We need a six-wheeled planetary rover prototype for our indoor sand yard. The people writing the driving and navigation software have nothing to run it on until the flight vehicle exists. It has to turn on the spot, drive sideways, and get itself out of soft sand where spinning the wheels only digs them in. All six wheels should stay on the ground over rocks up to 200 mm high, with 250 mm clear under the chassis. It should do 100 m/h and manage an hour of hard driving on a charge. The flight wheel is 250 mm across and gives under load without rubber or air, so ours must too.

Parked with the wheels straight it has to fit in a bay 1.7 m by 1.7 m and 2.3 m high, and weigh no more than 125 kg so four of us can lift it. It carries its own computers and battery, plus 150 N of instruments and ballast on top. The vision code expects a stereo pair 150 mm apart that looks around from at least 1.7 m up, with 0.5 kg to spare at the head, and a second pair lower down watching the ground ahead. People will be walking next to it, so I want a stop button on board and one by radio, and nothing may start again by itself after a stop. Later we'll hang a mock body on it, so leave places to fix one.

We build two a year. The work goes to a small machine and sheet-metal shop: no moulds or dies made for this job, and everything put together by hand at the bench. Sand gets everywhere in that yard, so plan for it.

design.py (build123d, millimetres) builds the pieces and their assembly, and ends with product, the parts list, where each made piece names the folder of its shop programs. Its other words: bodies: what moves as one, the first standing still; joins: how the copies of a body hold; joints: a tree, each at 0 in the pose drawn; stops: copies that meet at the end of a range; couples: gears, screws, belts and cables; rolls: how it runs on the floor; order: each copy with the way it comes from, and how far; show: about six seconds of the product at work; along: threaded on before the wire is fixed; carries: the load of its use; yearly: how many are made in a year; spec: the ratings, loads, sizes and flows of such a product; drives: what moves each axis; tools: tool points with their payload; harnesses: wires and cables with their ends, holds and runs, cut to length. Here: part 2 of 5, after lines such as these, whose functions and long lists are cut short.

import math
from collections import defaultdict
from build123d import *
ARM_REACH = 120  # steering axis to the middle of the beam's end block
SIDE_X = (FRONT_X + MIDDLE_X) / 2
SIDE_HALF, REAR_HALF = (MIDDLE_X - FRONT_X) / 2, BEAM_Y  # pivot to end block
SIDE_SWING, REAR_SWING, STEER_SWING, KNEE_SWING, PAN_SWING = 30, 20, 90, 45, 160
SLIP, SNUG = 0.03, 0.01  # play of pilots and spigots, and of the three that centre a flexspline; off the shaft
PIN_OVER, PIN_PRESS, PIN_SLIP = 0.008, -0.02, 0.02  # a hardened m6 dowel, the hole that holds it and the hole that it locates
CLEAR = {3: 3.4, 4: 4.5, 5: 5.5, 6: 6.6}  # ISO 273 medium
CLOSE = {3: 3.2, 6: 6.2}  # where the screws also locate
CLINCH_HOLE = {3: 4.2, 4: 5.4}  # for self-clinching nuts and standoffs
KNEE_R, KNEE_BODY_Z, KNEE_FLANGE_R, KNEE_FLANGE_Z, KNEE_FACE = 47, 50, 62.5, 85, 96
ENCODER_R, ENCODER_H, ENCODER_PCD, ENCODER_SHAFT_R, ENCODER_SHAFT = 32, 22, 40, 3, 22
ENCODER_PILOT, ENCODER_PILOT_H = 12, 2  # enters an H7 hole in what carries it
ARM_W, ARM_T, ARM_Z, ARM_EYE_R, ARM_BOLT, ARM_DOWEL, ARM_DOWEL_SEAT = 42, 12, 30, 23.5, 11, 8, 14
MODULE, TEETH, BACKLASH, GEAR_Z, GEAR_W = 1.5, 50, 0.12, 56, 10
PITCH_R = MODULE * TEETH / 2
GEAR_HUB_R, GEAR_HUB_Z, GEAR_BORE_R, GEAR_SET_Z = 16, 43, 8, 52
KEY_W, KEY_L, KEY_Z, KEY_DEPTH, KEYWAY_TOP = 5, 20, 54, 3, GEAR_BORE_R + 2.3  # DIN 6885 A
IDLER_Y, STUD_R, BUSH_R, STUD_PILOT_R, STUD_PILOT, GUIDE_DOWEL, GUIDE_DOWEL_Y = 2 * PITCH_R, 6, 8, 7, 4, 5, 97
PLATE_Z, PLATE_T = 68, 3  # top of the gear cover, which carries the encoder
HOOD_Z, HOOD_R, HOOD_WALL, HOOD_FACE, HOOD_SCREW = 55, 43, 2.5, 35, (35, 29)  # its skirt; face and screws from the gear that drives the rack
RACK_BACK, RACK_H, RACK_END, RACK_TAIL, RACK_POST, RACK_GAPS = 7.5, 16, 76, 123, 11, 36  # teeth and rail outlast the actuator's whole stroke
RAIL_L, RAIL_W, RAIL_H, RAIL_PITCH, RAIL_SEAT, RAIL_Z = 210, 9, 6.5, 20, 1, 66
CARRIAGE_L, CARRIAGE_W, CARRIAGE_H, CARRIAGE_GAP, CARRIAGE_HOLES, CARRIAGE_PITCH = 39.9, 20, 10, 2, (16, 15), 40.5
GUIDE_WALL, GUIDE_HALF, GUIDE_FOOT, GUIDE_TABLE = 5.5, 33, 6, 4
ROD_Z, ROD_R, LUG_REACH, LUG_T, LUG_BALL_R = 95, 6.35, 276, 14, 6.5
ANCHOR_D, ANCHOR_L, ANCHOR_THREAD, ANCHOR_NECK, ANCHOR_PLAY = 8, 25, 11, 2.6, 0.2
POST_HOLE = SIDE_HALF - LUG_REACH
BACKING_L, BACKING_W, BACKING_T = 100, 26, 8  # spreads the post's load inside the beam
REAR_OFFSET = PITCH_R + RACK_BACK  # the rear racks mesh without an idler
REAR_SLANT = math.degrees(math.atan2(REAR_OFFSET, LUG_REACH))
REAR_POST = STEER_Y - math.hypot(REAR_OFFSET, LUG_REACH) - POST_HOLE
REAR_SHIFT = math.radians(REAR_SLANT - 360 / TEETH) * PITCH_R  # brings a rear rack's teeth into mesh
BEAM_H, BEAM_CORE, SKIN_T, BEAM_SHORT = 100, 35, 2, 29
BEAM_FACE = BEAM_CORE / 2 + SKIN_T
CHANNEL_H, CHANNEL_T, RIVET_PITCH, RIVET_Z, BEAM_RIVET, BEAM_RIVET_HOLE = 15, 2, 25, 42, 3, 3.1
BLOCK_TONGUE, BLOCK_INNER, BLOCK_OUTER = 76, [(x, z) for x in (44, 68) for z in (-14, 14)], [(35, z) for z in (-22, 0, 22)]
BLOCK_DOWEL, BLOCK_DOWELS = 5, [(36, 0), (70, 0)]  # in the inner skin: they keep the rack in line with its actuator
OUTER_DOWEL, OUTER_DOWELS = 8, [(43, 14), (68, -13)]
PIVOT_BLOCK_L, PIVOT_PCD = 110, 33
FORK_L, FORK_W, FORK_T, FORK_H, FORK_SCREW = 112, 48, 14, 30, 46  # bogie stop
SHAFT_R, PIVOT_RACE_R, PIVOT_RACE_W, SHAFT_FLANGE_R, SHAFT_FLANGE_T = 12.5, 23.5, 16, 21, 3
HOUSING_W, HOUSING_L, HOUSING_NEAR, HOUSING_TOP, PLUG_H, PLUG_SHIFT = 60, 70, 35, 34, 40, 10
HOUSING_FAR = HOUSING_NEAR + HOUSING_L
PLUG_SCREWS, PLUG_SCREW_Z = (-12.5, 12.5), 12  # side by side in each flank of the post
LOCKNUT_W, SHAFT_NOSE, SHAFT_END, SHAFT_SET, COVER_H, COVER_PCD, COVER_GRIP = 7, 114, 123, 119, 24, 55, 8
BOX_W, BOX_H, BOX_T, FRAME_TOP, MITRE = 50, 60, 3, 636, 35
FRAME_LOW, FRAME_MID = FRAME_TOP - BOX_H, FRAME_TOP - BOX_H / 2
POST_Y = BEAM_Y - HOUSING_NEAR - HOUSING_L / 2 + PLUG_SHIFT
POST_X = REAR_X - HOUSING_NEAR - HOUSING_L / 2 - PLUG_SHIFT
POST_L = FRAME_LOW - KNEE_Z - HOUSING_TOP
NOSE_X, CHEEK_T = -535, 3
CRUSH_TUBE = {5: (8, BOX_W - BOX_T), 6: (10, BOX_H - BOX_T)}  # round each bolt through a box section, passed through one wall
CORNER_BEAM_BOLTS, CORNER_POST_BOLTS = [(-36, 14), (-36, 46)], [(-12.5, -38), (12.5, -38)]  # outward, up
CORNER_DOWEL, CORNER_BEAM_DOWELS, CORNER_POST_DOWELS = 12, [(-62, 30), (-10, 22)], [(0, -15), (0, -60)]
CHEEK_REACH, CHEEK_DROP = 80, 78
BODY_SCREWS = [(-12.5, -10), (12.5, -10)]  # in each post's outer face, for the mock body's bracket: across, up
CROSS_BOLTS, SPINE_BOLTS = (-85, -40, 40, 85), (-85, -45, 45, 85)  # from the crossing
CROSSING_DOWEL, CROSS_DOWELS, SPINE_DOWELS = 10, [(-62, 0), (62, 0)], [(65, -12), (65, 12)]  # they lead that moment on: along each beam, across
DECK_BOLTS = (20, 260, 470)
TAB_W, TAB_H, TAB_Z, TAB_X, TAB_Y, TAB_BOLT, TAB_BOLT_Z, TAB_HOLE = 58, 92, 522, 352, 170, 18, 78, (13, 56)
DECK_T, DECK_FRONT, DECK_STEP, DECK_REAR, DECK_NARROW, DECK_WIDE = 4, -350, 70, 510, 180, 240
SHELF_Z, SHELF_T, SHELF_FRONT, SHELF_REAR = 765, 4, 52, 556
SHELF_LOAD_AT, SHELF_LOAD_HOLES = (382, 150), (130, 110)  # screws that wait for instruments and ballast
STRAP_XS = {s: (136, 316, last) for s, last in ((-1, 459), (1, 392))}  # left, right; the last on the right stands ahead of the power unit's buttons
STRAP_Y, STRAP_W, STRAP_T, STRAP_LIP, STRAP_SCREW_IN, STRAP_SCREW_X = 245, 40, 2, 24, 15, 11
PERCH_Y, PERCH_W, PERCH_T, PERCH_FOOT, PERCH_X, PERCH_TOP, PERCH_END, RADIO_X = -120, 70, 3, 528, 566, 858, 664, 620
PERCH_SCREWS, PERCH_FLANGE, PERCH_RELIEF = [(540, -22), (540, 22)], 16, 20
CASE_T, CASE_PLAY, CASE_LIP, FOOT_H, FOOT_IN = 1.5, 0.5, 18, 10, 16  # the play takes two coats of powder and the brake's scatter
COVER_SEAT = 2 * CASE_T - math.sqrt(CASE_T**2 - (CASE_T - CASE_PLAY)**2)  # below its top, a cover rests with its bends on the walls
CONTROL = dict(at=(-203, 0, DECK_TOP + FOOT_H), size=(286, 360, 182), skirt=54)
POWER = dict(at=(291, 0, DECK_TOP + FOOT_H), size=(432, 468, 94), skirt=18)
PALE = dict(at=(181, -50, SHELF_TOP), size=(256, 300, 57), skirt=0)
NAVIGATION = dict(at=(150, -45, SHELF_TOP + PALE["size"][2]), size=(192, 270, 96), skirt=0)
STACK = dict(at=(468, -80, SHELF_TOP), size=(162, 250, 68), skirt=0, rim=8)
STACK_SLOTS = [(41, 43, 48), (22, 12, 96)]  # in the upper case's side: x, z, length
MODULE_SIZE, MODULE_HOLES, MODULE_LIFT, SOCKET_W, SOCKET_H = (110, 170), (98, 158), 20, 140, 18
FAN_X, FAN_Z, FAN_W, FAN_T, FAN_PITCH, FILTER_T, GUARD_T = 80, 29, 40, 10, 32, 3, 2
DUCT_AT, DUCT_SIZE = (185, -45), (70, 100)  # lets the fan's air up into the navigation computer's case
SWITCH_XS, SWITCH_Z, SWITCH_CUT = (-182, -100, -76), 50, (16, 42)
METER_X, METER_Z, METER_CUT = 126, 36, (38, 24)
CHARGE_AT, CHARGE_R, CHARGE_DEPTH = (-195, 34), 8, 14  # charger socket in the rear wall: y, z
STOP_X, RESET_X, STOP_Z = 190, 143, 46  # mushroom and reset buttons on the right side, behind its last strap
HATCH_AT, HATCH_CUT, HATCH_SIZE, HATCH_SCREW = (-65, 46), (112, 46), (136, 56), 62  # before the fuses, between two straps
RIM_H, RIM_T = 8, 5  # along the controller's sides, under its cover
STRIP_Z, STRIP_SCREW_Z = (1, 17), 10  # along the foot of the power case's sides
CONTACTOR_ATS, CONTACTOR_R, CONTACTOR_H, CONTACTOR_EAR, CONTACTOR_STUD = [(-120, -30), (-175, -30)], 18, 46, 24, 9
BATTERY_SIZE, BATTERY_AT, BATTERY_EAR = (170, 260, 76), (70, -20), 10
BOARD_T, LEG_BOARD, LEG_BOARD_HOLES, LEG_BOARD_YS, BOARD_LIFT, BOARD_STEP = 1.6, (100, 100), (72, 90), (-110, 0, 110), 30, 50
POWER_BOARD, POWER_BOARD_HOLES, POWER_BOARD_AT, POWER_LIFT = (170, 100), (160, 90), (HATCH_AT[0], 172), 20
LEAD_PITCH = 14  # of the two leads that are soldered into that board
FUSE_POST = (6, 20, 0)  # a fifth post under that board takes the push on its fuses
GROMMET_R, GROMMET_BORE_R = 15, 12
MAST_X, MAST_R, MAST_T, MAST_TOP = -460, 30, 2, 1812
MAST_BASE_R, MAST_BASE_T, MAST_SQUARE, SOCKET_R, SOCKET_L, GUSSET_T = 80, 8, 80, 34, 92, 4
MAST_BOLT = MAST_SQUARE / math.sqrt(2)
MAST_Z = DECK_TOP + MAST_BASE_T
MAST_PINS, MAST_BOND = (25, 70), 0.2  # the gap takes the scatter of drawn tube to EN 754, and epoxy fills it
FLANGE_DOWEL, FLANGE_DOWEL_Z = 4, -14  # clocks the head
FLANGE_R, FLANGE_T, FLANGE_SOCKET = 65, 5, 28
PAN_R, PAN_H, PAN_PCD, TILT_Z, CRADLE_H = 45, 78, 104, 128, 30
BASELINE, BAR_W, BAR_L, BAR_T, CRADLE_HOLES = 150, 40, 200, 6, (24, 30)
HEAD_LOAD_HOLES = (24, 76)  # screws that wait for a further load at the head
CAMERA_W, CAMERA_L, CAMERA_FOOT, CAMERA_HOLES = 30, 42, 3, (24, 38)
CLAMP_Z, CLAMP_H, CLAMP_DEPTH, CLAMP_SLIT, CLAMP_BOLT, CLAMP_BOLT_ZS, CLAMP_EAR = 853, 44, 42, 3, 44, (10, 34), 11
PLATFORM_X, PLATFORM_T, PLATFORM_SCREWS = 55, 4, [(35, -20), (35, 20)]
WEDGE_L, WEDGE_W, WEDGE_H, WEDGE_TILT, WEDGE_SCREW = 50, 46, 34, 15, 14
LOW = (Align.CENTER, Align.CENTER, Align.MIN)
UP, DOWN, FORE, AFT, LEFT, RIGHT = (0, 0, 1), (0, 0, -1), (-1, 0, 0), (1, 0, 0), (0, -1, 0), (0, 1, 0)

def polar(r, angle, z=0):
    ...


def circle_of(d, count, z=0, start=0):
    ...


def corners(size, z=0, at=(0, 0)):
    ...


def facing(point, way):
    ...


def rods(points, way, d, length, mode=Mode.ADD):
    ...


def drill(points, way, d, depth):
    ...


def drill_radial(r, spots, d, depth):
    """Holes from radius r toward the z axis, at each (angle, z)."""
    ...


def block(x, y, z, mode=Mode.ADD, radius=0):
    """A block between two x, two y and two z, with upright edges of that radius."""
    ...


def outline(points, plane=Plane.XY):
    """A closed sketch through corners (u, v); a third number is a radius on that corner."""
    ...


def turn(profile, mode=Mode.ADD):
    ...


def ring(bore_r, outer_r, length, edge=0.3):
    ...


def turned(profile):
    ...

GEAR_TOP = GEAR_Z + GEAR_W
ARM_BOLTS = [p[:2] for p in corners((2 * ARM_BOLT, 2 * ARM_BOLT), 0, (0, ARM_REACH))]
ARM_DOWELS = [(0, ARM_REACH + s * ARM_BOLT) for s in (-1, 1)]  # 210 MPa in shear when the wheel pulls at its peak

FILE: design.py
def gear_plan(z):
    """Involute teeth of 20 degrees, one of them on +x."""
    base = PITCH_R * math.cos(math.radians(20))
    involute = lambda r: math.tan(math.acos(base / r)) - math.acos(base / r)
    half = lambda r: math.degrees((math.pi * MODULE / 2 - BACKLASH) / (2 * PITCH_R) + involute(PITCH_R) - involute(r))
    root, tip = PITCH_R - 1.25 * MODULE, PITCH_R + MODULE
    edges = []
    for a in (360 * k / TEETH for k in range(TEETH)):
        rise, fall = ([polar(r, a + s * half(r), z) for r in (root, PITCH_R, tip)] for s in (-1, 1))
        edges += [Edge.make_three_point_arc(*rise), Edge.make_line(rise[2], fall[2]), Edge.make_three_point_arc(*fall[::-1]),
                  Edge.make_line(fall[0], polar(root, a + 360 / TEETH - half(root), z))]
    return Face(Wire(edges))


STEERING_GEAR = [(GEAR_HUB_R, GEAR_HUB_Z, 0.5), (GEAR_HUB_R, GEAR_Z), (PITCH_R + MODULE, GEAR_Z), (PITCH_R + MODULE, GEAR_TOP),
                 (GEAR_BORE_R, GEAR_TOP), (GEAR_BORE_R, GEAR_HUB_Z, 0.3)]
IDLER_GEAR = [(PITCH_R + MODULE, GEAR_Z), (PITCH_R + MODULE, GEAR_TOP), (BUSH_R, GEAR_TOP, 0.5), (BUSH_R, GEAR_Z)]


def make_steering_gear():
    with BuildPart() as gear:
        turn([(min(p[0], GEAR_HUB_R + 2), *p[1:]) for p in STEERING_GEAR])
        extrude(gear_plan(GEAR_Z), GEAR_W, dir=UP)
        drill([(0, 0, GEAR_Z)], UP, 2 * GEAR_BORE_R, GEAR_W)
        block((0, KEYWAY_TOP), (-KEY_W / 2, KEY_W / 2), (GEAR_HUB_Z, GEAR_TOP), Mode.SUBTRACT)
        drill_radial(GEAR_HUB_R + 1, [(0, GEAR_SET_Z)], 4, 10)
    return gear.part


def make_idler_gear():
    with BuildPart() as gear:
        extrude(gear_plan(GEAR_Z), GEAR_W, dir=UP)
        drill([(0, 0, GEAR_Z)], UP, 2 * BUSH_R, GEAR_W)
        chamfer(gear.edges().sort_by_distance((0, 0, GEAR_TOP + 1)).filter_by(GeomType.CIRCLE)[0], 0.5)
    return gear.part


RACK_FRONT, DOG_LEG_FRONT = 4, 5.5  # the faces of the bar and of its dog-leg lie behind the teeth's roots
RACK_GAP_XS = [(k + 0.5 - RACK_GAPS / 2) * math.pi * MODULE for k in range(RACK_GAPS)]
RAIL_X, RAIL_Y = RAIL_L / 2 - RACK_TAIL, RACK_BACK - RAIL_SEAT  # middle of the rail's underside
RAIL_HOLES = [RAIL_PITCH * (k + 0.5 - RAIL_L // RAIL_PITCH / 2) for k in range(RAIL_L // RAIL_PITCH)]


def make_right_rack():
    """x along the rod, teeth toward -y; the dog-leg at its outer end is screwed to the rod."""
    tip, root, slope = -RACK_BACK - MODULE, -RACK_BACK + 1.25 * MODULE, math.tan(math.radians(20))
    half = lambda y: (math.pi * MODULE / 2 + BACKLASH) / 2 - (y + RACK_BACK) * slope
    with BuildPart() as rack:
        nose, top = RACK_END + RACK_POST, GEAR_Z + RACK_H
        side = [(-RACK_TAIL, GEAR_Z, 1), (nose, GEAR_Z, 1), (nose, ROD_Z + 8, 2), (RACK_END, ROD_Z + 8), (RACK_END, top, 3.2), (-RACK_TAIL, top, 1)]
        extrude(outline(side, Plane.XZ), RACK_BACK, both=True)
        block((-RACK_TAIL, RACK_END), (tip, -RACK_FRONT), (GEAR_Z, ROD_Z), Mode.SUBTRACT)
        block((RACK_END, nose), (tip, -DOG_LEG_FRONT), (GEAR_Z, ROD_Z + 8), Mode.SUBTRACT)
        land = [(-nose, GEAR_Z), (nose, GEAR_Z, 1), (nose, GEAR_TOP), (-nose, GEAR_TOP)]
        extrude(outline(land, Plane.XZ), -tip)
        corner = [(RACK_END - 5, GEAR_Z), (nose - 2, GEAR_Z), (nose - 2, top), (RACK_END, top), (RACK_END, GEAR_TOP, 3.2), (RACK_END - 5, GEAR_TOP)]
        extrude(outline(corner, Plane.XZ), DOG_LEG_FRONT)
        block((-RACK_TAIL, nose), (RAIL_Y, RACK_BACK), (RAIL_Z - RAIL_W / 2, ROD_Z + 8), Mode.SUBTRACT)  # the rail lies on this shoulder
        drill([(RAIL_X + x, RAIL_Y, RAIL_Z) for x in RAIL_HOLES], LEFT, 3, 7.5)
        gaps = [outline([(x - half(tip), tip), (x + half(tip), tip), (x + half(root), root), (x - half(root), root)], Plane.XY.offset(GEAR_Z)) for x in RACK_GAP_XS]
        extrude(Sketch(gaps), RACK_H, mode=Mode.SUBTRACT)
        drill([(RACK_END, 0, ROD_Z)], AFT, CLEAR[6], RACK_POST)
    return rack.part


def mirrored(piece, plane):
    with BuildPart() as other:
        add(piece)
        mirror(about=plane, mode=Mode.REPLACE)
    return other.part


def make_left_rack():
    return mirrored(make_right_rack(), Plane.XZ)


ARM_TOP, WING_Z = ARM_Z + ARM_T, KNEE_R + 1.5
FENCE, LEDGE = RAIL_Y + CARRIAGE_H, RAIL_Y + CARRIAGE_GAP + 1  # from the rod: the wall that the carriages are screwed to, and the ledge under them
GUIDE_BACK, LEDGE_Z, GUIDE_TOP = FENCE + GUIDE_WALL, RAIL_Z - CARRIAGE_W / 2, RAIL_Z + CARRIAGE_W / 2 + 2
CARRIAGE_XS = [RAIL_X + s * CARRIAGE_PITCH / 2 for s in (-1, 1)]
CARRIAGE_SCREWS = [(x, GUIDE_BACK, z) for at in CARRIAGE_XS for x, z, _ in corners(CARRIAGE_HOLES, 0, (at, RAIL_Z))]
HOOD_SCREWS = [(s * HOOD_SCREW[0], HOOD_SCREW[1]) for s in (-1, 1)]


def make_right_side_guide():
    """Stands on the arm's screws and dowels, and holds the rack's carriages and the gear cover."""
    wall, back, table = (RAIL_X - GUIDE_HALF, ARM_W / 2), ARM_REACH + GUIDE_BACK, HOOD_Z - GUIDE_TABLE
    front, wing = IDLER_Y + HOOD_SCREW[1] - 5, HOOD_SCREW[0] + 5
    with BuildPart() as guide:
        block((-ARM_W / 2, ARM_W / 2), (front, back), (ARM_TOP, table))
        plan = [(wall[0], front, 4), (wing, front, 4), (wing, front + 10, 4), (wall[1], ARM_REACH, 6.5), (wall[1], back), (wall[0], back)]
        extrude(outline(plan, Plane.XY.offset(table)), GUIDE_TABLE)
        block(wall, (ARM_REACH + LEDGE, back), (HOOD_Z, LEDGE_Z))
        block(wall, (ARM_REACH + FENCE, back), (HOOD_Z, GUIDE_TOP))
        drill([(x, y, ARM_TOP) for x, y in ARM_BOLTS], UP, CLEAR[6], GUIDE_FOOT)
        drill([(x, y, ARM_TOP + GUIDE_FOOT) for x, y in ARM_BOLTS], UP, 10.5, RACK_H)
        drill([(x, y, ARM_TOP) for x, y in ARM_DOWELS], UP, ARM_DOWEL + PIN_SLIP, GUIDE_FOOT + 2)
        drill([(x, IDLER_Y + y, HOOD_Z) for x, y in HOOD_SCREWS], DOWN, 3, GUIDE_TABLE)
        drill([(x, ARM_REACH + y, z) for x, y, z in CARRIAGE_SCREWS], LEFT, CLEAR[3], GUIDE_WALL)
    return guide.part


def make_left_side_guide():
    return mirrored(make_right_side_guide(), Plane.YZ)


def beside_rack(along, out, *radius):
    """A point of the left rear guide, from the middle of the rack abreast of the gear."""
    at = Vector(polar(REAR_OFFSET + out, REAR_SLANT)) + polar(along, REAR_SLANT - 90)
    return (at.X, at.Y, *radius)


def make_left_rear_guide():
    """Reaches from the upper arm round the gear's hub, and holds the rack's carriages and the gear cover."""
    tail, nose, heel = REAR_SHIFT + RAIL_X - GUIDE_HALF, REAR_SHIFT + RAIL_X + GUIDE_HALF, GUIDE_DOWEL_Y + 6
    ear, ear_out = HOOD_SCREW[0] + 6, HOOD_SCREW[1] - REAR_OFFSET
    strip = lambda near: outline([beside_rack(*p) for p in ((nose, near), (nose, GUIDE_BACK), (tail, GUIDE_BACK), (tail, near))], Plane.XY.offset(HOOD_Z))
    with BuildPart() as guide:
        block((-14, ARM_W / 2), (IDLER_Y - 14, heel), (ARM_TOP, WING_Z), radius=4)
        rods([(0, IDLER_Y, ARM_TOP)], DOWN, 2 * STUD_PILOT_R - SLIP, STUD_PILOT)
        wing = [(-14, heel, 4), (-14, IDLER_Y - 42, 6), beside_rack(-12, ear_out - 8, 10), beside_rack(ear, ear_out - 8, 4), beside_rack(ear, ear_out + 8, 4),
                beside_rack(nose, GUIDE_BACK), beside_rack(tail, GUIDE_BACK), (ARM_W / 2 + 12, heel, 8)]
        extrude(outline(wing, Plane.XY.offset(WING_Z)), HOOD_Z - WING_Z)
        extrude(strip(LEDGE), LEDGE_Z - HOOD_Z)
        extrude(strip(FENCE), GUIDE_TOP - HOOD_Z)
        drill([(0, IDLER_Y, HOOD_Z)], DOWN, 6, HOOD_Z)
        drill([(0, GUIDE_DOWEL_Y, HOOD_Z)], DOWN, GUIDE_DOWEL + PIN_PRESS, HOOD_Z - ARM_TOP)
        drill([beside_rack(x, y - REAR_OFFSET, HOOD_Z) for x, y in HOOD_SCREWS], DOWN, 3, HOOD_Z - WING_Z)
        drill([beside_rack(REAR_SHIFT + x, y, z) for x, y, z in CARRIAGE_SCREWS], polar(-1, REAR_SLANT), CLEAR[3], GUIDE_WALL + 0.5)
    return guide.part


def make_right_rear_guide():
    return mirrored(make_left_rear_guide(), Plane.YZ)


IDLER_STUD = [(STUD_PILOT_R - SLIP / 2, ARM_TOP - STUD_PILOT, 0.4), (STUD_PILOT_R - SLIP / 2, ARM_TOP), (12, ARM_TOP, 0.3), (12, GEAR_Z - 0.1, 3),
              (STUD_R - 0.02, GEAR_Z - 0.1), (STUD_R - 0.02, PLATE_Z, 0.4), (0, PLATE_Z), (0, ARM_TOP - STUD_PILOT)]


def make_idler_stud():
    with BuildPart() as stud:
        turn(IDLER_STUD)
        drill([(0, 0, PLATE_Z)], DOWN, 6, PLATE_Z)
    return stud.part


def gear_cover(reach):
    """Closes over the steering gear, and over an idler that far toward +y, to 1 mm from the rack; sand falls out below."""
    face, inner = reach + HOOD_FACE, HOOD_R - HOOD_WALL
    with BuildPart() as cover:
        with BuildSketch(Plane.XY.offset(HOOD_Z)) as plan:
            with BuildLine():
                ThreePointArc((-HOOD_R, 0), (0, -HOOD_R), (HOOD_R, 0))
                Polyline((HOOD_R, 0), (HOOD_R, face), (-HOOD_R, face), (-HOOD_R, 0))
            make_face()
            fillet(plan.vertices().group_by(Axis.Y)[-1], 5)
        extrude(amount=PLATE_Z + PLATE_T - HOOD_Z)
        drill([(0, y, HOOD_Z) for y in {0, reach}], UP, 2 * inner, PLATE_Z - HOOD_Z)
        drill([(0, 0, PLATE_Z)], UP, ENCODER_PILOT, PLATE_T)
        drill(circle_of(ENCODER_PCD, 4, PLATE_Z, 45), UP, 3, PLATE_T)
        drill([(x, reach + y, HOOD_Z) for x, y in HOOD_SCREWS], UP, CLOSE[3], PLATE_Z)
        if reach:
            drill([(0, reach, PLATE_Z)], UP, CLOSE[6], PLATE_T)
    return cover.part


def make_side_gear_cover():
    return gear_cover(IDLER_Y)


def make_rear_gear_cover():
    return gear_cover(0)


POST_H, ANCHOR_SEAT = ROD_Z - LUG_T / 2 - BEAM_H / 2, ANCHOR_L - LUG_T - ANCHOR_PLAY


def make_actuator_post():
    with BuildPart() as post:
        block((-16, 16), (-11, 11), (0, POST_H), radius=3)
        drill([(s * POST_HOLE, 0, 0) for s in (-1, 1)], UP, 6, POST_H)
        drill([(s * POST_HOLE, 0, POST_H) for s in (-1, 1)], DOWN, ANCHOR_D, ANCHOR_SEAT)
    return post.part


def make_post_backing():
    with BuildPart() as backing:
        block((-BACKING_L / 2, BACKING_L / 2), (-BACKING_W / 2, BACKING_W / 2), (0, BACKING_T), radius=4)
        drill([(s * POST_HOLE, 0, 0) for s in (-1, 1)], UP, CLEAR[6], BACKING_T)
    return backing.part


# ---------------------------------------------------------------- bogies
def rivet_row(half):
    count = int(2 * (half - BEAM_SHORT - 5) // RIVET_PITCH)
    return [(k - count / 2) * RIVET_PITCH for k in range(count + 1)]


def block_screws(half, pattern):
    return [(s * (half - x), z) for s in (-1, 1) for x, z in pattern]


def outer_dowels(half, s):
    """At the beam's -x or +x end; one block lies upside down."""
    return [(s * (half - x), s * z) for x, z in OUTER_DOWELS]


def beam_skin(half, outer):
    """x along the beam, y up."""
    with BuildPart() as skin:
        block((BEAM_SHORT - half, half - BEAM_SHORT), (-BEAM_H / 2, BEAM_H / 2), (0, SKIN_T), radius=2)
        drill([(x, s * RIVET_Z, 0) for x in rivet_row(half) for s in (-1, 1)], UP, BEAM_RIVET_HOLE, SKIN_T)
        drill([(x, y, 0) for x, y in block_screws(half, BLOCK_OUTER if outer else BLOCK_INNER)], UP, CLEAR[3 if outer else 5], SKIN_T)
        drill([(0, 0, 0)], UP, 2 * SHAFT_R + 0.6, SKIN_T)
        if outer:
            drill(circle_of(PIVOT_PCD, 4, 0, 45), UP, CLEAR[4], SKIN_T)
            drill([(x, y, 0) for s in (-1, 1) for x, y in outer_dowels(half, s)], UP, OUTER_DOWEL + PIN_SLIP, SKIN_T)
        else:
            drill([(s * FORK_SCREW, 0, 0) for s in (-1, 1)], UP, CLEAR[6], SKIN_T)
            drill([(x, y, 0) for x, y in block_screws(half, BLOCK_DOWELS)], UP, BLOCK_DOWEL + PIN_SLIP, SKIN_T)
    return skin.part


def make_side_outer_skin():
    return beam_skin(SIDE_HALF, True)


def make_side_inner_skin():
    return beam_skin(SIDE_HALF, False)


def make_rear_outer_skin():
    return beam_skin(REAR_HALF, True)


def make_rear_inner_skin():
    return beam_skin(REAR_HALF, False)


def beam_channel(half, posts):
    """Its back lies on z = 0. Top and bottom channels are alike; below, the post's holes let sand out."""
    with BuildPart() as channel:
        block((BEAM_SHORT - half, half - BEAM_SHORT), (-BEAM_CORE / 2, BEAM_CORE / 2), (0, CHANNEL_H))
        block((-half, half), (CHANNEL_T - BEAM_CORE / 2, BEAM_CORE / 2 - CHANNEL_T), (CHANNEL_T, CHANNEL_H), Mode.SUBTRACT)
        drill([(x, -BEAM_CORE / 2, BEAM_H / 2 - RIVET_Z) for x in rivet_row(half)], RIGHT, BEAM_RIVET_HOLE, BEAM_CORE)
        drill([(x + s * POST_HOLE, 0, 0) for x in posts for s in (-1, 1)], UP, CLEAR[6], CHANNEL_T)
    return channel.part


def make_side_channel():
    return beam_channel(SIDE_HALF, (0,))


def make_rear_channel():
    return beam_channel(REAR_HALF, (-REAR_POST, REAR_POST))


def make_end_block():
    with BuildPart() as end:
        block((-BLOCK_TONGUE, ARM_W / 2), (-BEAM_CORE / 2, BEAM_CORE / 2), (-ARM_Z, ARM_Z))
        for s, way in ((-1, UP), (1, DOWN)):
            drill(corners((2 * ARM_BOLT, 2 * ARM_BOLT), s * ARM_Z), way, 6, 17)
            notch = [(-BLOCK_TONGUE - 1, s * 21), (-41, s * 21, 8.5), (-41, s * (ARM_Z + 1)), (-BLOCK_TONGUE - 1, s * (ARM_Z + 1))]
            extrude(outline(notch, Plane.XZ), BEAM_CORE, both=True, mode=Mode.SUBTRACT)
        drill(circle_of(2 * ARM_BOLT, 4, ARM_Z), DOWN, ARM_DOWEL + PIN_PRESS, 2 * ARM_Z)  # they line up both arms, across the beam or along it
        drill([(-53, -BEAM_CORE / 2, 0)], RIGHT, 14, BEAM_CORE)
        drill([(-x, -BEAM_CORE / 2, z) for x, z in OUTER_DOWELS], RIGHT, OUTER_DOWEL + PIN_PRESS, 15)
        drill([(-x, BEAM_CORE / 2, z) for x, z in BLOCK_DOWELS], LEFT, BLOCK_DOWEL + PIN_PRESS, 12)
        drill([(-x, BEAM_CORE / 2, z) for x, z in BLOCK_INNER], LEFT, 5, 14)
        drill([(-x, -BEAM_CORE / 2, z) for x, z in BLOCK_OUTER], RIGHT, 3, 9)
    return end.part


def make_pivot_block():
    """z along the shaft."""
    with BuildPart() as core:
        end = PIVOT_BLOCK_L / 2
        plan = [(end, -10, 3), (end, 10, 3), (16, 24, 8), (-16, 24, 8), (-end, 10, 3), (-end, -10, 3), (-16, -24, 8), (16, -24, 8)]
        extrude(outline(plan), BEAM_CORE / 2, both=True)
        Hole(SHAFT_R)
        drill(circle_of(PIVOT_PCD, 4, BEAM_CORE / 2, 45), DOWN, 4, 15)
        drill([(s * FORK_SCREW, 0, -BEAM_CORE / 2) for s in (-1, 1)], UP, 6, 18)
    return core.part


PIVOT_SHAFT = [(8, -SHAFT_END, 0.5), (8, -SHAFT_NOSE), (SHAFT_R, -SHAFT_NOSE, 1), (SHAFT_R, 1 - HOUSING_FAR), (SHAFT_R - 1.2, 1 - HOUSING_FAR),
               (SHAFT_R - 1.2, 4 - HOUSING_FAR), (SHAFT_R, 4 - HOUSING_FAR), (SHAFT_R, BEAM_FACE), (SHAFT_FLANGE_R, BEAM_FACE, 0.3),
               (SHAFT_FLANGE_R, BEAM_FACE + SHAFT_FLANGE_T, 0.5), (8, BEAM_FACE + SHAFT_FLANGE_T), (8, -80), (0, -80),
               (0, 1 - HOUSING_FAR), (ENCODER_SHAFT_R, 1 - HOUSING_FAR), (ENCODER_SHAFT_R, -SHAFT_END)]  # M25 x 1.5 for a KM5 locknut


def make_pivot_shaft():
    with BuildPart() as shaft:
        turn(PIVOT_SHAFT)
        drill(circle_of(PIVOT_PCD, 4, BEAM_FACE, 45), UP, CLEAR[4], SHAFT_FLANGE_T)
        drill_radial(9, [(270, -SHAFT_SET)], 3, 8)
    return shaft.part


def make_pivot_housing():
    """y along the shaft, z up. The plug is off centre, and both ends are alike: the rear housing is turned round."""
    plug = BOX_W / 2 - BOX_T - 0.1
    with BuildPart() as housing:
        front = [(-HOUSING_W / 2, -HOUSING_W / 2, 12), (HOUSING_W / 2, -HOUSING_W / 2, 12), (HOUSING_W / 2, HOUSING_TOP), (-HOUSING_W / 2, HOUSING_TOP)]
        extrude(outline(front, Plane.XZ), HOUSING_L / 2, both=True)
        block((-plug, plug), (PLUG_SHIFT - plug, PLUG_SHIFT + plug), (HOUSING_TOP, HOUSING_TOP + PLUG_H), radius=3)
        drill([(0, PLUG_SHIFT, HOUSING_TOP + PLUG_H)], DOWN, 20, PLUG_H)
        drill([(0, -HOUSING_L / 2, 0)], RIGHT, 2 * PIVOT_RACE_R - 4, HOUSING_L)
        for s, way in ((-1, RIGHT), (1, LEFT)):
            drill([(0, s * HOUSING_L / 2, 0)], way, 2 * PIVOT_RACE_R, PIVOT_RACE_W)
            with Locations(facing((0, s * HOUSING_L / 2, 0), way)):
                Cone(PIVOT_RACE_R + 0.4, PIVOT_RACE_R, 0.4, align=LOW, mode=Mode.SUBTRACT)
            drill([(x, s * HOUSING_L / 2, z) for x, z, _ in circle_of(COVER_PCD, 4, 0, 45)], way, 3, 11)
            drill([(s * plug, PLUG_SHIFT + y, HOUSING_TOP + PLUG_SCREW_Z) for y in PLUG_SCREWS], (-s, 0, 0), 6, 13)
    return housing.part


BEARING_SPACER = ring(SHAFT_R + 0.05, 15.5, HOUSING_L - 2 * PIVOT_RACE_W)


def make_bearing_spacer():
    return turned(BEARING_SPACER)


PIVOT_COVER = [(ENCODER_R, 0, 0.3), (ENCODER_R, COVER_H, 0.3), (ENCODER_PILOT / 2, COVER_H), (ENCODER_PILOT / 2, COVER_H - 4), (22.5, COVER_H - 4), (22.5, 0, 0.3)]


def make_pivot_cover():
    with BuildPart() as cover:
        turn(PIVOT_COVER)
        drill(circle_of(COVER_PCD, 4, 0, 45), UP, CLEAR[3], COVER_H)
        drill(circle_of(COVER_PCD, 4, COVER_GRIP, 45), UP, 6.2, COVER_H)
        drill(circle_of(ENCODER_PCD, 4, COVER_H), DOWN, 3, 4)
        drill_radial(ENCODER_R + 1, [(270, SHAFT_SET - HOUSING_FAR)], 5, 12)  # way to the encoder's set screw
    return cover.part


def stop_fork(swing):
    """Spaces the beam from its bearing; at that angle a flat of each lug lies on the pivot housing's side."""
    end, apex = FORK_L / 2, HOUSING_W / 2 / math.cos(math.radians(swing))
    x, y, _ = Vector(polar(HOUSING_W / 2, -swing)) + polar(HOUSING_TOP - 1, 90 - swing)
    with BuildPart() as fork:
        block((-end, end), (-FORK_W / 2, FORK_W / 2), (0, FORK_T), radius=3)
        rods([(0, 0, 0)], UP, 31, HOUSING_NEAR - BEAM_FACE)
        for s in (-1, 1):
            extrude(outline([(s * apex, 0, 2), (s * x, y, 1), (s * end, y, 2), (s * end, -y, 2), (s * x, -y, 1)]), FORK_H)
        drill([(0, 0, 0)], UP, 2 * SHAFT_R + 0.1, FORK_H)
        drill([(s * FORK_SCREW, 0, 0) for s in (-1, 1)], UP, CLEAR[6], FORK_H)
    return fork.part


def make_side_stop():
    return stop_fork(SIDE_SWING)


def make_rear_stop():
    return stop_fork(REAR_SWING)


# ---------------------------------------------------------------- frame
MITRE_RUN = BOX_H * math.tan(math.radians(MITRE))
SPINE_START, SPINE_END, CROSS_END = SIDE_X + BOX_W / 2, POST_X + BOX_W / 2, POST_Y + BOX_W / 2
CROSSING_BOLTS = [(SIDE_X, y) for y in CROSS_BOLTS] + [(SIDE_X + x, 0) for x in SPINE_BOLTS]
CROSSING_DOWELS = [(SIDE_X - y, x) for x, y in CROSS_DOWELS] + [(SIDE_X + x, y) for x, y in SPINE_DOWELS]
MAST_BOLTS = [(MAST_X + x, y) for x, y, _ in circle_of(2 * MAST_BOLT, 4)]


def box_beam(start, end, mitred, upright, across=(), upright_dowels=(), level_dowels=()):
    """A box section along x about its axis, with upright bolt holes at each x and level ones at each (x, z); dowel holes at (x, y) and (x, z)."""
    with BuildPart() as beam:
        side = [(start, -BOX_H / 2), (end, -BOX_H / 2), (end - MITRE_RUN * mitred[1], BOX_H / 2), (start + MITRE_RUN * mitred[0], BOX_H / 2)]
        extrude(outline(side, Plane.XZ), BOX_W / 2, both=True)
        block((start - 1, end + 1), (BOX_T - BOX_W / 2, BOX_W / 2 - BOX_T), (BOX_T - BOX_H / 2, BOX_H / 2 - BOX_T), Mode.SUBTRACT)
        drill([(x, 0, BOX_H / 2) for x in upright], DOWN, CLEAR[6], BOX_H)
        drill([(x, 0, BOX_H / 2) for x in upright], DOWN, CRUSH_TUBE[6][0] + 0.2, BOX_T)
        if across:
            drill([(x, -BOX_W / 2, z) for x, z in across], RIGHT, CLEAR[5], BOX_W)
            drill([(x, -BOX_W / 2, z) for x, z in across], RIGHT, CRUSH_TUBE[5][0] + 0.2, BOX_T)
            drill([(x, -BOX_W / 2, z - BOX_H / 2) for x, z in level_dowels], RIGHT, CORNER_DOWEL + PIN_PRESS, BOX_W)
            drill([(x, y, BOX_H / 2) for x, y in upright_dowels], DOWN, CROSSING_DOWEL + PIN_PRESS, BOX_H)
    return beam.part


def beam_bolts(post, tab):
    return [(post + x, z - BOX_H / 2) for x, z in CORNER_BEAM_BOLTS] + [(tab + s * TAB_BOLT, TAB_Z + TAB_BOLT_Z - FRAME_MID) for s in (-1, 1)]


def make_cross_beam():
    return box_beam(-CROSS_END, CROSS_END, (1, 1), CROSS_BOLTS, [(s * x, z) for s in (-1, 1) for x, z in beam_bolts(POST_Y, TAB_Y)],
                    CROSS_DOWELS, [(s * (POST_Y + x), z) for s in (-1, 1) for x, z in CORNER_BEAM_DOWELS])


def make_spine():
    return box_beam(SPINE_START, SPINE_END, (0, 1), [SIDE_X + x for x in SPINE_BOLTS if x > 0] + list(DECK_BOLTS), beam_bolts(POST_X, TAB_X),
                    CROSSING_DOWELS[2:], [(POST_X + x, z) for x, z in CORNER_BEAM_DOWELS])

def make_nose():
    return box_beam(NOSE_X, SIDE_X - BOX_W / 2, (0, 0), [SIDE_X + x for x in SPINE_BOLTS if x < 0] + [x for x, _ in MAST_BOLTS[::2]])


def make_post():
    with BuildPart() as post:
        Box(BOX_W, BOX_W, POST_L, align=LOW)
        Box(BOX_W - 2 * BOX_T, BOX_W - 2 * BOX_T, POST_L, align=LOW, mode=Mode.SUBTRACT)
        drill([(x, -BOX_W / 2, POST_L + z) for x, z in CORNER_POST_BOLTS], RIGHT, CLEAR[5], BOX_W)
        drill([(x, -BOX_W / 2, POST_L + z) for x, z in CORNER_POST_BOLTS], RIGHT, CRUSH_TUBE[5][0] + 0.2, BOX_T)
        drill([(x, -BOX_W / 2, POST_L + z) for x, z in CORNER_POST_DOWELS], RIGHT, CORNER_DOWEL + PIN_PRESS, BOX_W)
        drill([(x, -BOX_W / 2, PLUG_SCREW_Z) for x in PLUG_SCREWS], RIGHT, CLEAR[6], BOX_W)
        drill([(BOX_W / 2, y, POST_L + z) for y, z in BODY_SCREWS], FORE, CLEAR[5], BOX_T)
    return post.part


def make_cheek_plate():
    """x outward from the post's middle, y up from its top."""
    edge = BOX_W / 2
    with BuildPart() as cheek:
        extrude(outline([(edge, -CHEEK_DROP, 3), (edge, 0, 3), (edge - MITRE_RUN, BOX_H, 3), (-CHEEK_REACH, BOX_H, 3), (-CHEEK_REACH, 0, 3), (-edge, -40, 10),
                         (-edge, -CHEEK_DROP, 3)]), CHEEK_T)
        drill([(x, y, 0) for x, y in CORNER_BEAM_DOWELS + CORNER_POST_DOWELS], UP, CORNER_DOWEL + PIN_SLIP, CHEEK_T)
        drill([(x, y, 0) for x, y in CORNER_BEAM_BOLTS + CORNER_POST_BOLTS], UP, CLEAR[5], CHEEK_T)
    return cheek.part


def make_crossing_plate():
    with BuildPart() as plate:
        reach, edge = CROSS_BOLTS[-1] + 15, BOX_W / 2
        extrude(outline([(s * x, s * y, 5) for s in (1, -1) for x, y in ((reach, -edge), (reach, edge), (edge, reach), (-edge, reach))]), CHEEK_T)
        drill([(x - SIDE_X, y, 0) for x, y in CROSSING_BOLTS], UP, CLEAR[6], CHEEK_T)
        drill([(x - SIDE_X, y, 0) for x, y in CROSSING_DOWELS], UP, CROSSING_DOWEL + PIN_SLIP, CHEEK_T)
    return plate.part


def make_body_tab():
    """The mock body hangs on these when it is fitted."""
    with BuildPart() as tab:
        block((-TAB_W / 2, TAB_W / 2), (0, TAB_H), (0, CHEEK_T), radius=2)
        drill([(s * TAB_BOLT, y, 0) for s in (-1, 1) for y in (10, TAB_BOLT_Z)], UP, CLEAR[5], CHEEK_T)
        drill([(s * TAB_HOLE[0], TAB_HOLE[1], 0) for s in (-1, 1)], UP, CLEAR[4], CHEEK_T)
    return tab.part


def feet(case, z=0, at=None):
    """The power case also stands beside the spine, so that its end walls carry the deck's edges."""
    length, width, _ = case["size"]
    spans = [width - 2 * FOOT_IN] + [BOX_W + 36] * (case is POWER)
    return [p for span in spans for p in corners((length - 2 * FOOT_IN, span), z, at or case["at"])]


STRAP_SCREWS = [(x + k * STRAP_SCREW_X, s * (STRAP_Y - STRAP_SCREW_IN)) for s in (-1, 1) for x in STRAP_XS[s] for k in (-1, 1)]


def make_deck():
    half = [(NOSE_X - 8, 40, 10), (MAST_X - 30, MAST_BASE_R + 4, 20), (DECK_FRONT, MAST_BASE_R + 4, 15), (DECK_FRONT, DECK_NARROW, 8), (-56, DECK_NARROW, 8),
            (-56, 36, 15), (DECK_STEP, 36, 15), (DECK_STEP, DECK_WIDE, 8), (DECK_REAR, DECK_WIDE, 8)]
    with BuildPart() as deck:
        extrude(outline(half + [(x, -y, r) for x, y, r in half[::-1]]), DECK_T)
        for xs, reach in (((-245, -105), 145), ((125, 285), 200), ((335, 460), 200)):  # windows
            for ys in ((45, reach), (-reach, -45)):
                block(xs, ys, (0, DECK_T), Mode.SUBTRACT, 20)
        drill([(x, y, 0) for x, y in CROSSING_BOLTS + MAST_BOLTS + [(x, 0) for x in DECK_BOLTS]], UP, CLEAR[6], DECK_T)
        drill([(x, y, 0) for x, y in CROSSING_DOWELS], UP, CROSSING_DOWEL + PIN_SLIP, DECK_T)
        drill(feet(CONTROL) + [(x, y, 0) for x, y in STRAP_SCREWS], UP, 4, DECK_T)
        drill(feet(POWER), UP, CLEAR[4], DECK_T)
    return deck.part


def make_shelf():
    with BuildPart() as shelf:
        block((SHELF_FRONT, SHELF_REAR), (-DECK_WIDE, DECK_WIDE), (0, SHELF_T), radius=8)
        for xs, ys in (((95, 270), (-165, 65)), ((95, 285), (120, 205)), ((470, 542), (75, 150)), ((420, 515), (-170, 10))):  # windows
            block(xs, ys, (0, SHELF_T), Mode.SUBTRACT, 20)
        drill([(x, y, 0) for x, y in STRAP_SCREWS], UP, CLEAR[4], SHELF_T)
        drill([(x, PERCH_Y + y, 0) for x, y in PERCH_SCREWS], UP, 4, SHELF_T)
        drill(corners(SHELF_LOAD_HOLES, 0, SHELF_LOAD_AT), UP, 4, SHELF_T)
        drill(feet(PALE) + feet(STACK), UP, 3, SHELF_T)
    return shelf.part


def channel_plan(width, height, t, plane, way=1):
    """A folded U, its back on v = 0, with inner radii of one thickness."""
    half = [(width / 2, 0, 2 * t), (width / 2, height), (width / 2 - t, height), (width / 2 - t, t, t)]
    return outline([(s * p[0], way * p[1], *p[2:]) for s, side in ((1, half), (-1, half[::-1])) for p in side], plane)


STRAP_H = SHELF_Z - FRAME_TOP + STRAP_T


def make_strap():
    """Its back lies on z = 0; y is up in the product."""
    with BuildPart() as strap:
        extrude(channel_plan(STRAP_H, STRAP_LIP, STRAP_T, Plane.YZ), STRAP_W / 2, both=True)
        drill([(s * STRAP_SCREW_X, -STRAP_H / 2, STRAP_SCREW_IN) for s in (-1, 1)], RIGHT, CLEAR[4], STRAP_T)
        drill([(s * STRAP_SCREW_X, STRAP_H / 2, STRAP_SCREW_IN) for s in (-1, 1)], LEFT, CLINCH_HOLE[4], STRAP_T)
    return strap.part


RADIO_SCREW = 20


def make_rear_bracket():
    t, low = PERCH_T, SHELF_Z - PERCH_T
    with BuildPart() as bracket:
        side = [(PERCH_FOOT, low), (PERCH_X, low, 2 * t), (PERCH_X, PERCH_TOP - t, t), (PERCH_END, PERCH_TOP - t), (PERCH_END, PERCH_TOP),
                (PERCH_X - t, PERCH_TOP, 2 * t), (PERCH_X - t, SHELF_Z, t), (PERCH_FOOT, SHELF_Z)]
        extrude(outline([(p[0] - PERCH_X, p[1] - low, *p[2:]) for p in side], Plane.XZ), PERCH_W / 2, both=True)
        for plane, length in ((Plane((PERCH_RELIEF, 0, PERCH_TOP - low), LEFT, AFT), PERCH_END - PERCH_X - PERCH_RELIEF),
                              (Plane((-t, 0, PERCH_RELIEF), LEFT, UP), PERCH_TOP - low - 2 * PERCH_RELIEF)):  # edge flanges
            extrude(channel_plan(PERCH_W + 6 * t, PERCH_FLANGE, t, plane), length)
        drill([(x - PERCH_X, y, 0) for x, y in PERCH_SCREWS], UP, CLEAR[4], t)
        drill([(RADIO_X - PERCH_X, s * RADIO_SCREW, PERCH_TOP - low) for s in (-1, 1)], DOWN, 3, t)
        drill([(RADIO_X - PERCH_X, 0, PERCH_TOP - low)], DOWN, 12, t)
    return bracket.part


# ---------------------------------------------------------------- cases
def pan(length, width, ends, sides, way=1):
    """A folded pan on z = 0, with end walls and side walls of those heights; way = -1 folds them down."""
    bend = 2 * CASE_T
    for plane, across, along, height in ((Plane.XZ, length, width, ends), (Plane.YZ, width, length, sides)):
        if height:
            extrude(channel_plan(across, height, CASE_T, plane, way), along / 2 - (bend + 1) * bool(sides), both=True)
    if sides:
        block((bend - length / 2, length / 2 - bend), (bend + 1 - width / 2, width / 2 - bend - 1), sorted((0, way * CASE_T)))
        for s in (-1, 1):  # above the corner reliefs the walls widen until they nearly meet
            x, y = length / 2 - CASE_T, width / 2 - CASE_T
            block(sorted((s * x, s * length / 2)), (0.3 - y, y - 0.3), sorted((way * (bend + 1), way * ends)))
            block((0.3 - x, x - 0.3), sorted((s * y, s * width / 2)), sorted((way * (bend + 1), way * sides)))


def cover_screws(case):
    """Where the cover's screws enter the base's walls, and the way out of each."""
    length, width, height = case["size"]
    if case["skirt"]:
        return [((x, s * width / 2, height - case["skirt"] + 6), (0, s, 0)) for s in (-1, 1) for x in (-0.3 * length, 0.3 * length)]
    return [((s * length / 2, y, CASE_LIP - 6), (s, 0, 0)) for s in (-1, 1) for y in (-0.38 * width, 0.38 * width)]


def case_base(case, screw):
    length, width, height = case["size"]
    if case["skirt"]:
        pan(length, width, height - COVER_SEAT, height - case["skirt"] + 12)
    else:
        pan(length, width, CASE_LIP, height - (COVER_SEAT if "rim" in case else CASE_T))
    drill(feet(case, 0, (0, 0)), UP, CLEAR[screw], CASE_T)
    for at, way in cover_screws(case):
        drill([at], -Vector(way), CLINCH_HOLE[3], CASE_T)


def case_cover(case):
    """Its top lies on z = 0."""
    length, width, height = case["size"]
    grow, sides = 2 * (CASE_T + CASE_PLAY), case.get("rim", case["skirt"])
    pan(length + grow, width + grow * bool(sides), case["skirt"] or height - 4, sides, -1)
    for at, way in cover_screws(case):
        drill([Vector(at) - Vector(0, 0, height)], way, CLEAR[3], grow)


def end_window(x, y, z, size):
    block((x - 2 * CASE_T, x + 2 * CASE_T), (y - size[0] / 2, y + size[0] / 2), (z - size[1] / 2, z + size[1] / 2), Mode.SUBTRACT)


def side_window(x, y, z, size):
    block((x - size[0] / 2, x + size[0] / 2), (y - 2 * CASE_T, y + 2 * CASE_T), (z - size[1] / 2, z + size[1] / 2), Mode.SUBTRACT)


# D-sub 37, IEC 60807-3, mounted from behind: the cut-out passes the plug's 56.3 shell, and two 4-40 jack screws in its notches draw the flange to the wall
DSUB_CUT, DSUB_NOTCH, DSUB_Z, DSUB_POSTS, DSUB_LOCKS, DSUB_FLANGE, DSUB_NOSE = (59.2, 11.6), 3.2, 6.3, 63.5, 11.32, 0.4, 6.6
JACK_D, JACK_PITCH, JACK_HEX, JACK_L = 2.845, 0.635, 4.75, 6.35
LEG_BOARD_X = CONTROL["size"][0] / 2 - CASE_T - DSUB_FLANGE - LEG_BOARD[0] / 2
DSUB_SPOTS = [(y, BOARD_LIFT + level * (BOARD_STEP + BOARD_T) + BOARD_T + DSUB_Z) for y in LEG_BOARD_YS for level in (0, 1)]
JACK_POSTS = [(CONTROL["size"][0] / 2, y + s * DSUB_POSTS / 2, z) for y, z in DSUB_SPOTS for s in (-1, 1)]
RIM_SCREWS = [((x, y, CONTROL["size"][2] - CONTROL["skirt"] - CASE_PLAY - RIM_H / 2), way) for (x, y, _), way in cover_screws(CONTROL)]
BUS_PLUG_Y = 28
CONTROL_INLET, POWER_OUTLET, RADIO_OUTLET, SHELF_OUTLET = (55, 62), (55, 50), (-150, 44), (130, 44)  # grommets in the end walls: y, z


def make_controller_case():
    with BuildPart() as base:
        case_base(CONTROL, 4)
        for y in LEG_BOARD_YS:
            drill(corners(LEG_BOARD_HOLES, 0, (LEG_BOARD_X, y)), UP, CLINCH_HOLE[3], CASE_T)
        for y, z in DSUB_SPOTS:
            end_window(CONTROL["size"][0] / 2, y, z, DSUB_CUT)
        with BuildSketch(Plane.YZ.offset(CONTROL["size"][0] / 2)):
            with Locations(*DSUB_SPOTS):
                SlotCenterToCenter(DSUB_POSTS, DSUB_NOTCH)
        extrude(amount=-CASE_T, mode=Mode.SUBTRACT)
        for at, way in RIM_SCREWS:
            drill([at], -Vector(way), CLEAR[3], CASE_T)
        drill([(CONTROL["size"][0] / 2, *CONTROL_INLET)], FORE, 2 * GROMMET_R, CASE_T)
    return base.part


def make_controller_rim():
    half = CONTROL["size"][0] / 2 + RIM_T
    with BuildPart() as rim:
        block((-half, half), (-RIM_H / 2, RIM_H / 2), (0, RIM_T), radius=2)
        drill([(x, 0, 0) for (x, _, _), _ in RIM_SCREWS[:2]], UP, 3, RIM_T)
    return rim.part


def make_controller_cover():
    with BuildPart() as cover:
        case_cover(CONTROL)
    return cover.part


BATTERY_HOLES = (BATTERY_SIZE[0] + BATTERY_EAR, BATTERY_SIZE[1] - 60)
CONTACTOR_HOLES = [(x, y + s * CONTACTOR_EAR, 0) for x, y in CONTACTOR_ATS for s in (-1, 1)]
STRIP_SCREWS = [((x, y, STRIP_SCREW_Z), way) for (x, y, _), way in cover_screws(POWER)]
HATCH_SCREWS = [((HATCH_AT[0] + s * HATCH_SCREW, POWER["size"][1] / 2, HATCH_AT[1]), RIGHT) for s in (-1, 1)]


def power_posts(z, at=POWER_BOARD_AT):
    return [(at[0] + x, at[1] + y, z) for x, y, _ in [*corners(POWER_BOARD_HOLES), FUSE_POST]]


def make_power_case():
    length, width, _ = POWER["size"]
    with BuildPart() as base:
        case_base(POWER, 4)
        drill(power_posts(0), UP, CLINCH_HOLE[3], CASE_T)
        drill(corners(BATTERY_HOLES, 0, BATTERY_AT) + CONTACTOR_HOLES, UP, CLINCH_HOLE[4], CASE_T)
        for at, way in STRIP_SCREWS + HATCH_SCREWS:
            drill([at], -Vector(way), CLINCH_HOLE[3], CASE_T)
        side_window(HATCH_AT[0], width / 2, HATCH_AT[1], HATCH_CUT)
        for x in SWITCH_XS:
            side_window(x, -width / 2, SWITCH_Z, SWITCH_CUT)
        side_window(METER_X, -width / 2, METER_Z, METER_CUT)
        drill([(x, width / 2, STOP_Z) for x in (STOP_X, RESET_X)], LEFT, 22.3, CASE_T)  # IEC 60947-5-1 panel holes
        drill([(length / 2, *CHARGE_AT)], FORE, 2 * CHARGE_R + 0.2, CASE_T)
        drill([(-length / 2, *POWER_OUTLET)], AFT, 2 * GROMMET_R, CASE_T)
        drill([(length / 2, *RADIO_OUTLET), (length / 2, *SHELF_OUTLET)], FORE, 2 * GROMMET_R, CASE_T)
    return base.part


def make_power_cover():
    with BuildPart() as cover:
        case_cover(POWER)
    return cover.part


def make_case_strip():
    half = POWER["size"][0] / 2
    with BuildPart() as strip:
        block((-half, half), STRIP_Z, (0, CASE_T), radius=1)
        drill([(x, z, 0) for (x, _, z), _ in STRIP_SCREWS[:2]], UP, CLEAR[3], CASE_T)
    return strip.part


def make_fuse_hatch():
    with BuildPart() as hatch:
        block(*[(-side / 2, side / 2) for side in HATCH_SIZE], (0, CASE_T), radius=4)
        drill([(s * HATCH_SCREW, 0, 0) for s in (-1, 1)], UP, CLEAR[3], CASE_T)
    return hatch.part


SOCKET_Z = MODULE_LIFT + BOARD_T + SOCKET_H / 2


def module_x(case):
    """The middle of a module whose sockets face the case's +x end."""
    return case["size"][0] / 2 - CASE_T - 1 - MODULE_SIZE[0] / 2


def module_base(case):
    case_base(case, 3)
    drill(corners(MODULE_HOLES, 0, (module_x(case), 0)), UP, CLINCH_HOLE[3], CASE_T)


def module_cover(case):
    length, _, height = case["size"]
    case_cover(case)
    end_window(length / 2, 0, SOCKET_Z - height, (SOCKET_W + 2, SOCKET_H + 2))
    for k in range(-6, 7):  # air slots in the other end
        end_window(-length / 2, 10 * k, SOCKET_Z + 2 - height, (3, SOCKET_H))
    for k in range(-10, 11) if case is NAVIGATION else ():  # and high up, where the warm air leaves
        end_window(-length / 2, 10 * k, -22, (3, SOCKET_H))


IMU_AT, IMU_HOLES = (-50, 0), (48, 48)
FAN_SCREWS = [(x, CASE_T - PALE["size"][1] / 2, z) for x, z, _ in corners((FAN_PITCH, FAN_PITCH), 0, (FAN_X, FAN_Z))]
NAVIGATION_FEET = feet(NAVIGATION, -CASE_T, [a - b for a, b in zip(NAVIGATION["at"], PALE["at"])])
STACK_FEET = feet(STACK, -CASE_T, (0, 0))


def air_duct(case):
    x, y = (a - b for a, b in zip(DUCT_AT, case["at"]))
    block((x - DUCT_SIZE[0] / 2, x + DUCT_SIZE[0] / 2), (y - DUCT_SIZE[1] / 2, y + DUCT_SIZE[1] / 2), (-CASE_T, CASE_T), Mode.SUBTRACT, 10)


def make_interface_case():
    with BuildPart() as base:
        module_base(PALE)
        drill(corners(IMU_HOLES, 0, IMU_AT), UP, CLINCH_HOLE[3], CASE_T)
        drill([(FAN_X, -PALE["size"][1] / 2, FAN_Z)], RIGHT, FAN_W - 5, CASE_T)
        drill(FAN_SCREWS, LEFT, CLINCH_HOLE[3], CASE_T)
    return base.part


def make_interface_cover():
    with BuildPart() as cover:
        module_cover(PALE)
        air_duct(PALE)
        drill(NAVIGATION_FEET, UP, CLINCH_HOLE[3], CASE_T)
    return cover.part


def make_navigation_case():
    with BuildPart() as base:
        module_base(NAVIGATION)
        air_duct(NAVIGATION)
    return base.part


def make_navigation_cover():
    with BuildPart() as cover:
        module_cover(NAVIGATION)
    return cover.part


def make_stack_case():
    with BuildPart() as base:
        module_base(STACK)
        drill([(STACK["at"][0] - x, STACK["at"][1] - PERCH_Y - y, 0) for x, y in PERCH_SCREWS], UP, CLEAR[4], CASE_T)  # over the tips of the bracket's screws
    return base.part


def make_upper_stack_case():
    with BuildPart() as base:
        module_base(STACK)
        for x, z, length in STACK_SLOTS:
            side_window(x, STACK["size"][1] / 2, z, (length, 3))
    return base.part


def make_stack_cover():
    with BuildPart() as cover:
        module_cover(STACK)
        drill(STACK_FEET, UP, CLINCH_HOLE[3], CASE_T)
    return cover.part


def bare_board(size, holes):
    with BuildPart() as board:
        Box(*size, BOARD_T, align=LOW)
        drill(holes, UP, 3.2, BOARD_T)
    return board.part


def make_leg_board():
    plain, edge = bare_board(LEG_BOARD, corners(LEG_BOARD_HOLES)), LEG_BOARD[0] / 2
    with BuildPart() as board:
        add(plain)
        drill([(6.6 - edge, BUS_PLUG_Y + s * 4.2, 0) for s in (-1, 1)], UP, 3, BOARD_T)  # pegs of the Mini-Fit header
        drill([(edge - DSUB_LOCKS, s * DSUB_POSTS / 2, 0) for s in (-1, 1)], UP, 3.2, BOARD_T)  # board locks of the D-sub
    return board.part


def make_power_board():
    plain, (x, y) = bare_board(POWER_BOARD, power_posts(0, (0, 0))), POWER_PLUGS["J2"]
    with BuildPart() as board:
        add(plain)
        drill([(x, y, 0), (x - LEAD_PITCH, y, 0)], UP, 4.4, BOARD_T)  # the contactors' 6 mm2 leads
    return board.part


# ---------------------------------------------------------------- mast
def make_mast_base():
    with BuildPart() as base:
        Cylinder(MAST_BASE_R, MAST_BASE_T, align=LOW)
        Hole(MAST_R - 10)
        drill(circle_of(2 * MAST_BOLT, 4), UP, CLEAR[6], MAST_BASE_T)
    return base.part


MAST_SOCKET = ring(MAST_R + MAST_BOND, SOCKET_R, SOCKET_L, 0.5)  # bored after welding


def make_mast_socket():
    with BuildPart() as socket:
        turn(MAST_SOCKET)
        drill([(0, -SOCKET_R, z) for z in MAST_PINS], RIGHT, CLEAR[6], 2 * SOCKET_R)
    return socket.part


def make_mast_gusset():
    with BuildPart() as gusset:
        reach = MAST_BASE_R - SOCKET_R - 2
        extrude(outline([(5, 0), (reach, 0), (reach, 6), (6, SOCKET_L - 2), (0, SOCKET_L - 2), (0, 5)]), GUSSET_T)
    return gusset.part


def make_mast_tube():
    with BuildPart() as tube:
        Cylinder(MAST_R, MAST_TOP - MAST_Z, align=LOW)
        Hole(MAST_R - MAST_T)
        drill([(0, -MAST_R - 1, z) for z in MAST_PINS], RIGHT, CLEAR[6], 2 * MAST_R + 2)
        drill_radial(MAST_R + 1, [(90, MAST_TOP - MAST_Z + FLANGE_DOWEL_Z)], FLANGE_DOWEL + PIN_SLIP, 5)
    return tube.part


MAST_FLANGE = [(SOCKET_R, -FLANGE_SOCKET, 0.5), (SOCKET_R, 0), (FLANGE_R, 0, 0.5), (FLANGE_R, FLANGE_T, 0.5), (20, FLANGE_T), (20, 0),
               (MAST_R + MAST_BOND, 0), (MAST_R + MAST_BOND, -FLANGE_SOCKET, 0.8)]


def make_mast_flange():
    with BuildPart() as flange:
        turn(MAST_FLANGE)
        drill(circle_of(PAN_PCD, 4, 0, 45), UP, 4, FLANGE_T)
        drill_radial(SOCKET_R + 1, [(90, FLANGE_DOWEL_Z)], FLANGE_DOWEL + PIN_PRESS, 7)
    return flange.part


def make_camera_bar():
    with BuildPart() as bar:
        block((-BAR_W / 2, BAR_W / 2), (-BAR_L / 2, BAR_L / 2), (0, BAR_T), radius=5)
        drill(corners(CRADLE_HOLES), UP, CLEAR[4], BAR_T)
        drill(corners(HEAD_LOAD_HOLES), UP, 4, BAR_T)
        for s in (-1, 1):
            drill(corners(CAMERA_HOLES, 0, (0, s * BASELINE / 2)), UP, 3, BAR_T)
    return bar.part


def make_mast_clamp():
    """A slit collar with a pad for the low cameras' platform."""
    with BuildPart() as clamp:
        with BuildSketch() as plan:
            Circle(MAST_R + 4)
            Rectangle(CLAMP_DEPTH, 52, align=(Align.MIN, Align.CENTER))
            Rectangle(2 * CLAMP_EAR, CLAMP_BOLT + 7, align=(Align.CENTER, Align.MIN))
            fillet([v for v in plan.vertices() if abs(math.hypot(v.X, v.Y) - MAST_R - 4) < 0.01], 6.5)
        extrude(amount=CLAMP_H)
        Hole(MAST_R)
        block((-CLAMP_SLIT / 2, CLAMP_SLIT / 2), (0, 2 * CLAMP_BOLT), (0, CLAMP_H), Mode.SUBTRACT)
        drill([(-CLAMP_EAR, CLAMP_BOLT, z) for z in CLAMP_BOLT_ZS], AFT, CLEAR[5], 2 * CLAMP_EAR)
        drill([(x, y, CLAMP_H) for x, y in PLATFORM_SCREWS], DOWN, 4, 12)
    return clamp.part


WEDGE_SCREWS = [(PLATFORM_X + k * WEDGE_SCREW, s * BASELINE / 2) for s in (-1, 1) for k in (-1, 1)]


def make_camera_platform():
    with BuildPart() as platform:
        block((PLATFORM_X - 28, PLATFORM_X + 28), (-BAR_L / 2, BAR_L / 2), (0, PLATFORM_T), radius=3)
        drill([(0, 0, 0)], UP, 2 * MAST_R + 2, PLATFORM_T)
        drill([(x, y, 0) for x, y in PLATFORM_SCREWS + WEDGE_SCREWS], UP, CLEAR[4], PLATFORM_T)
    return platform.part


WEDGE_TOP = Pos(0, 0, WEDGE_H) * Rot(0, -WEDGE_TILT, 0)
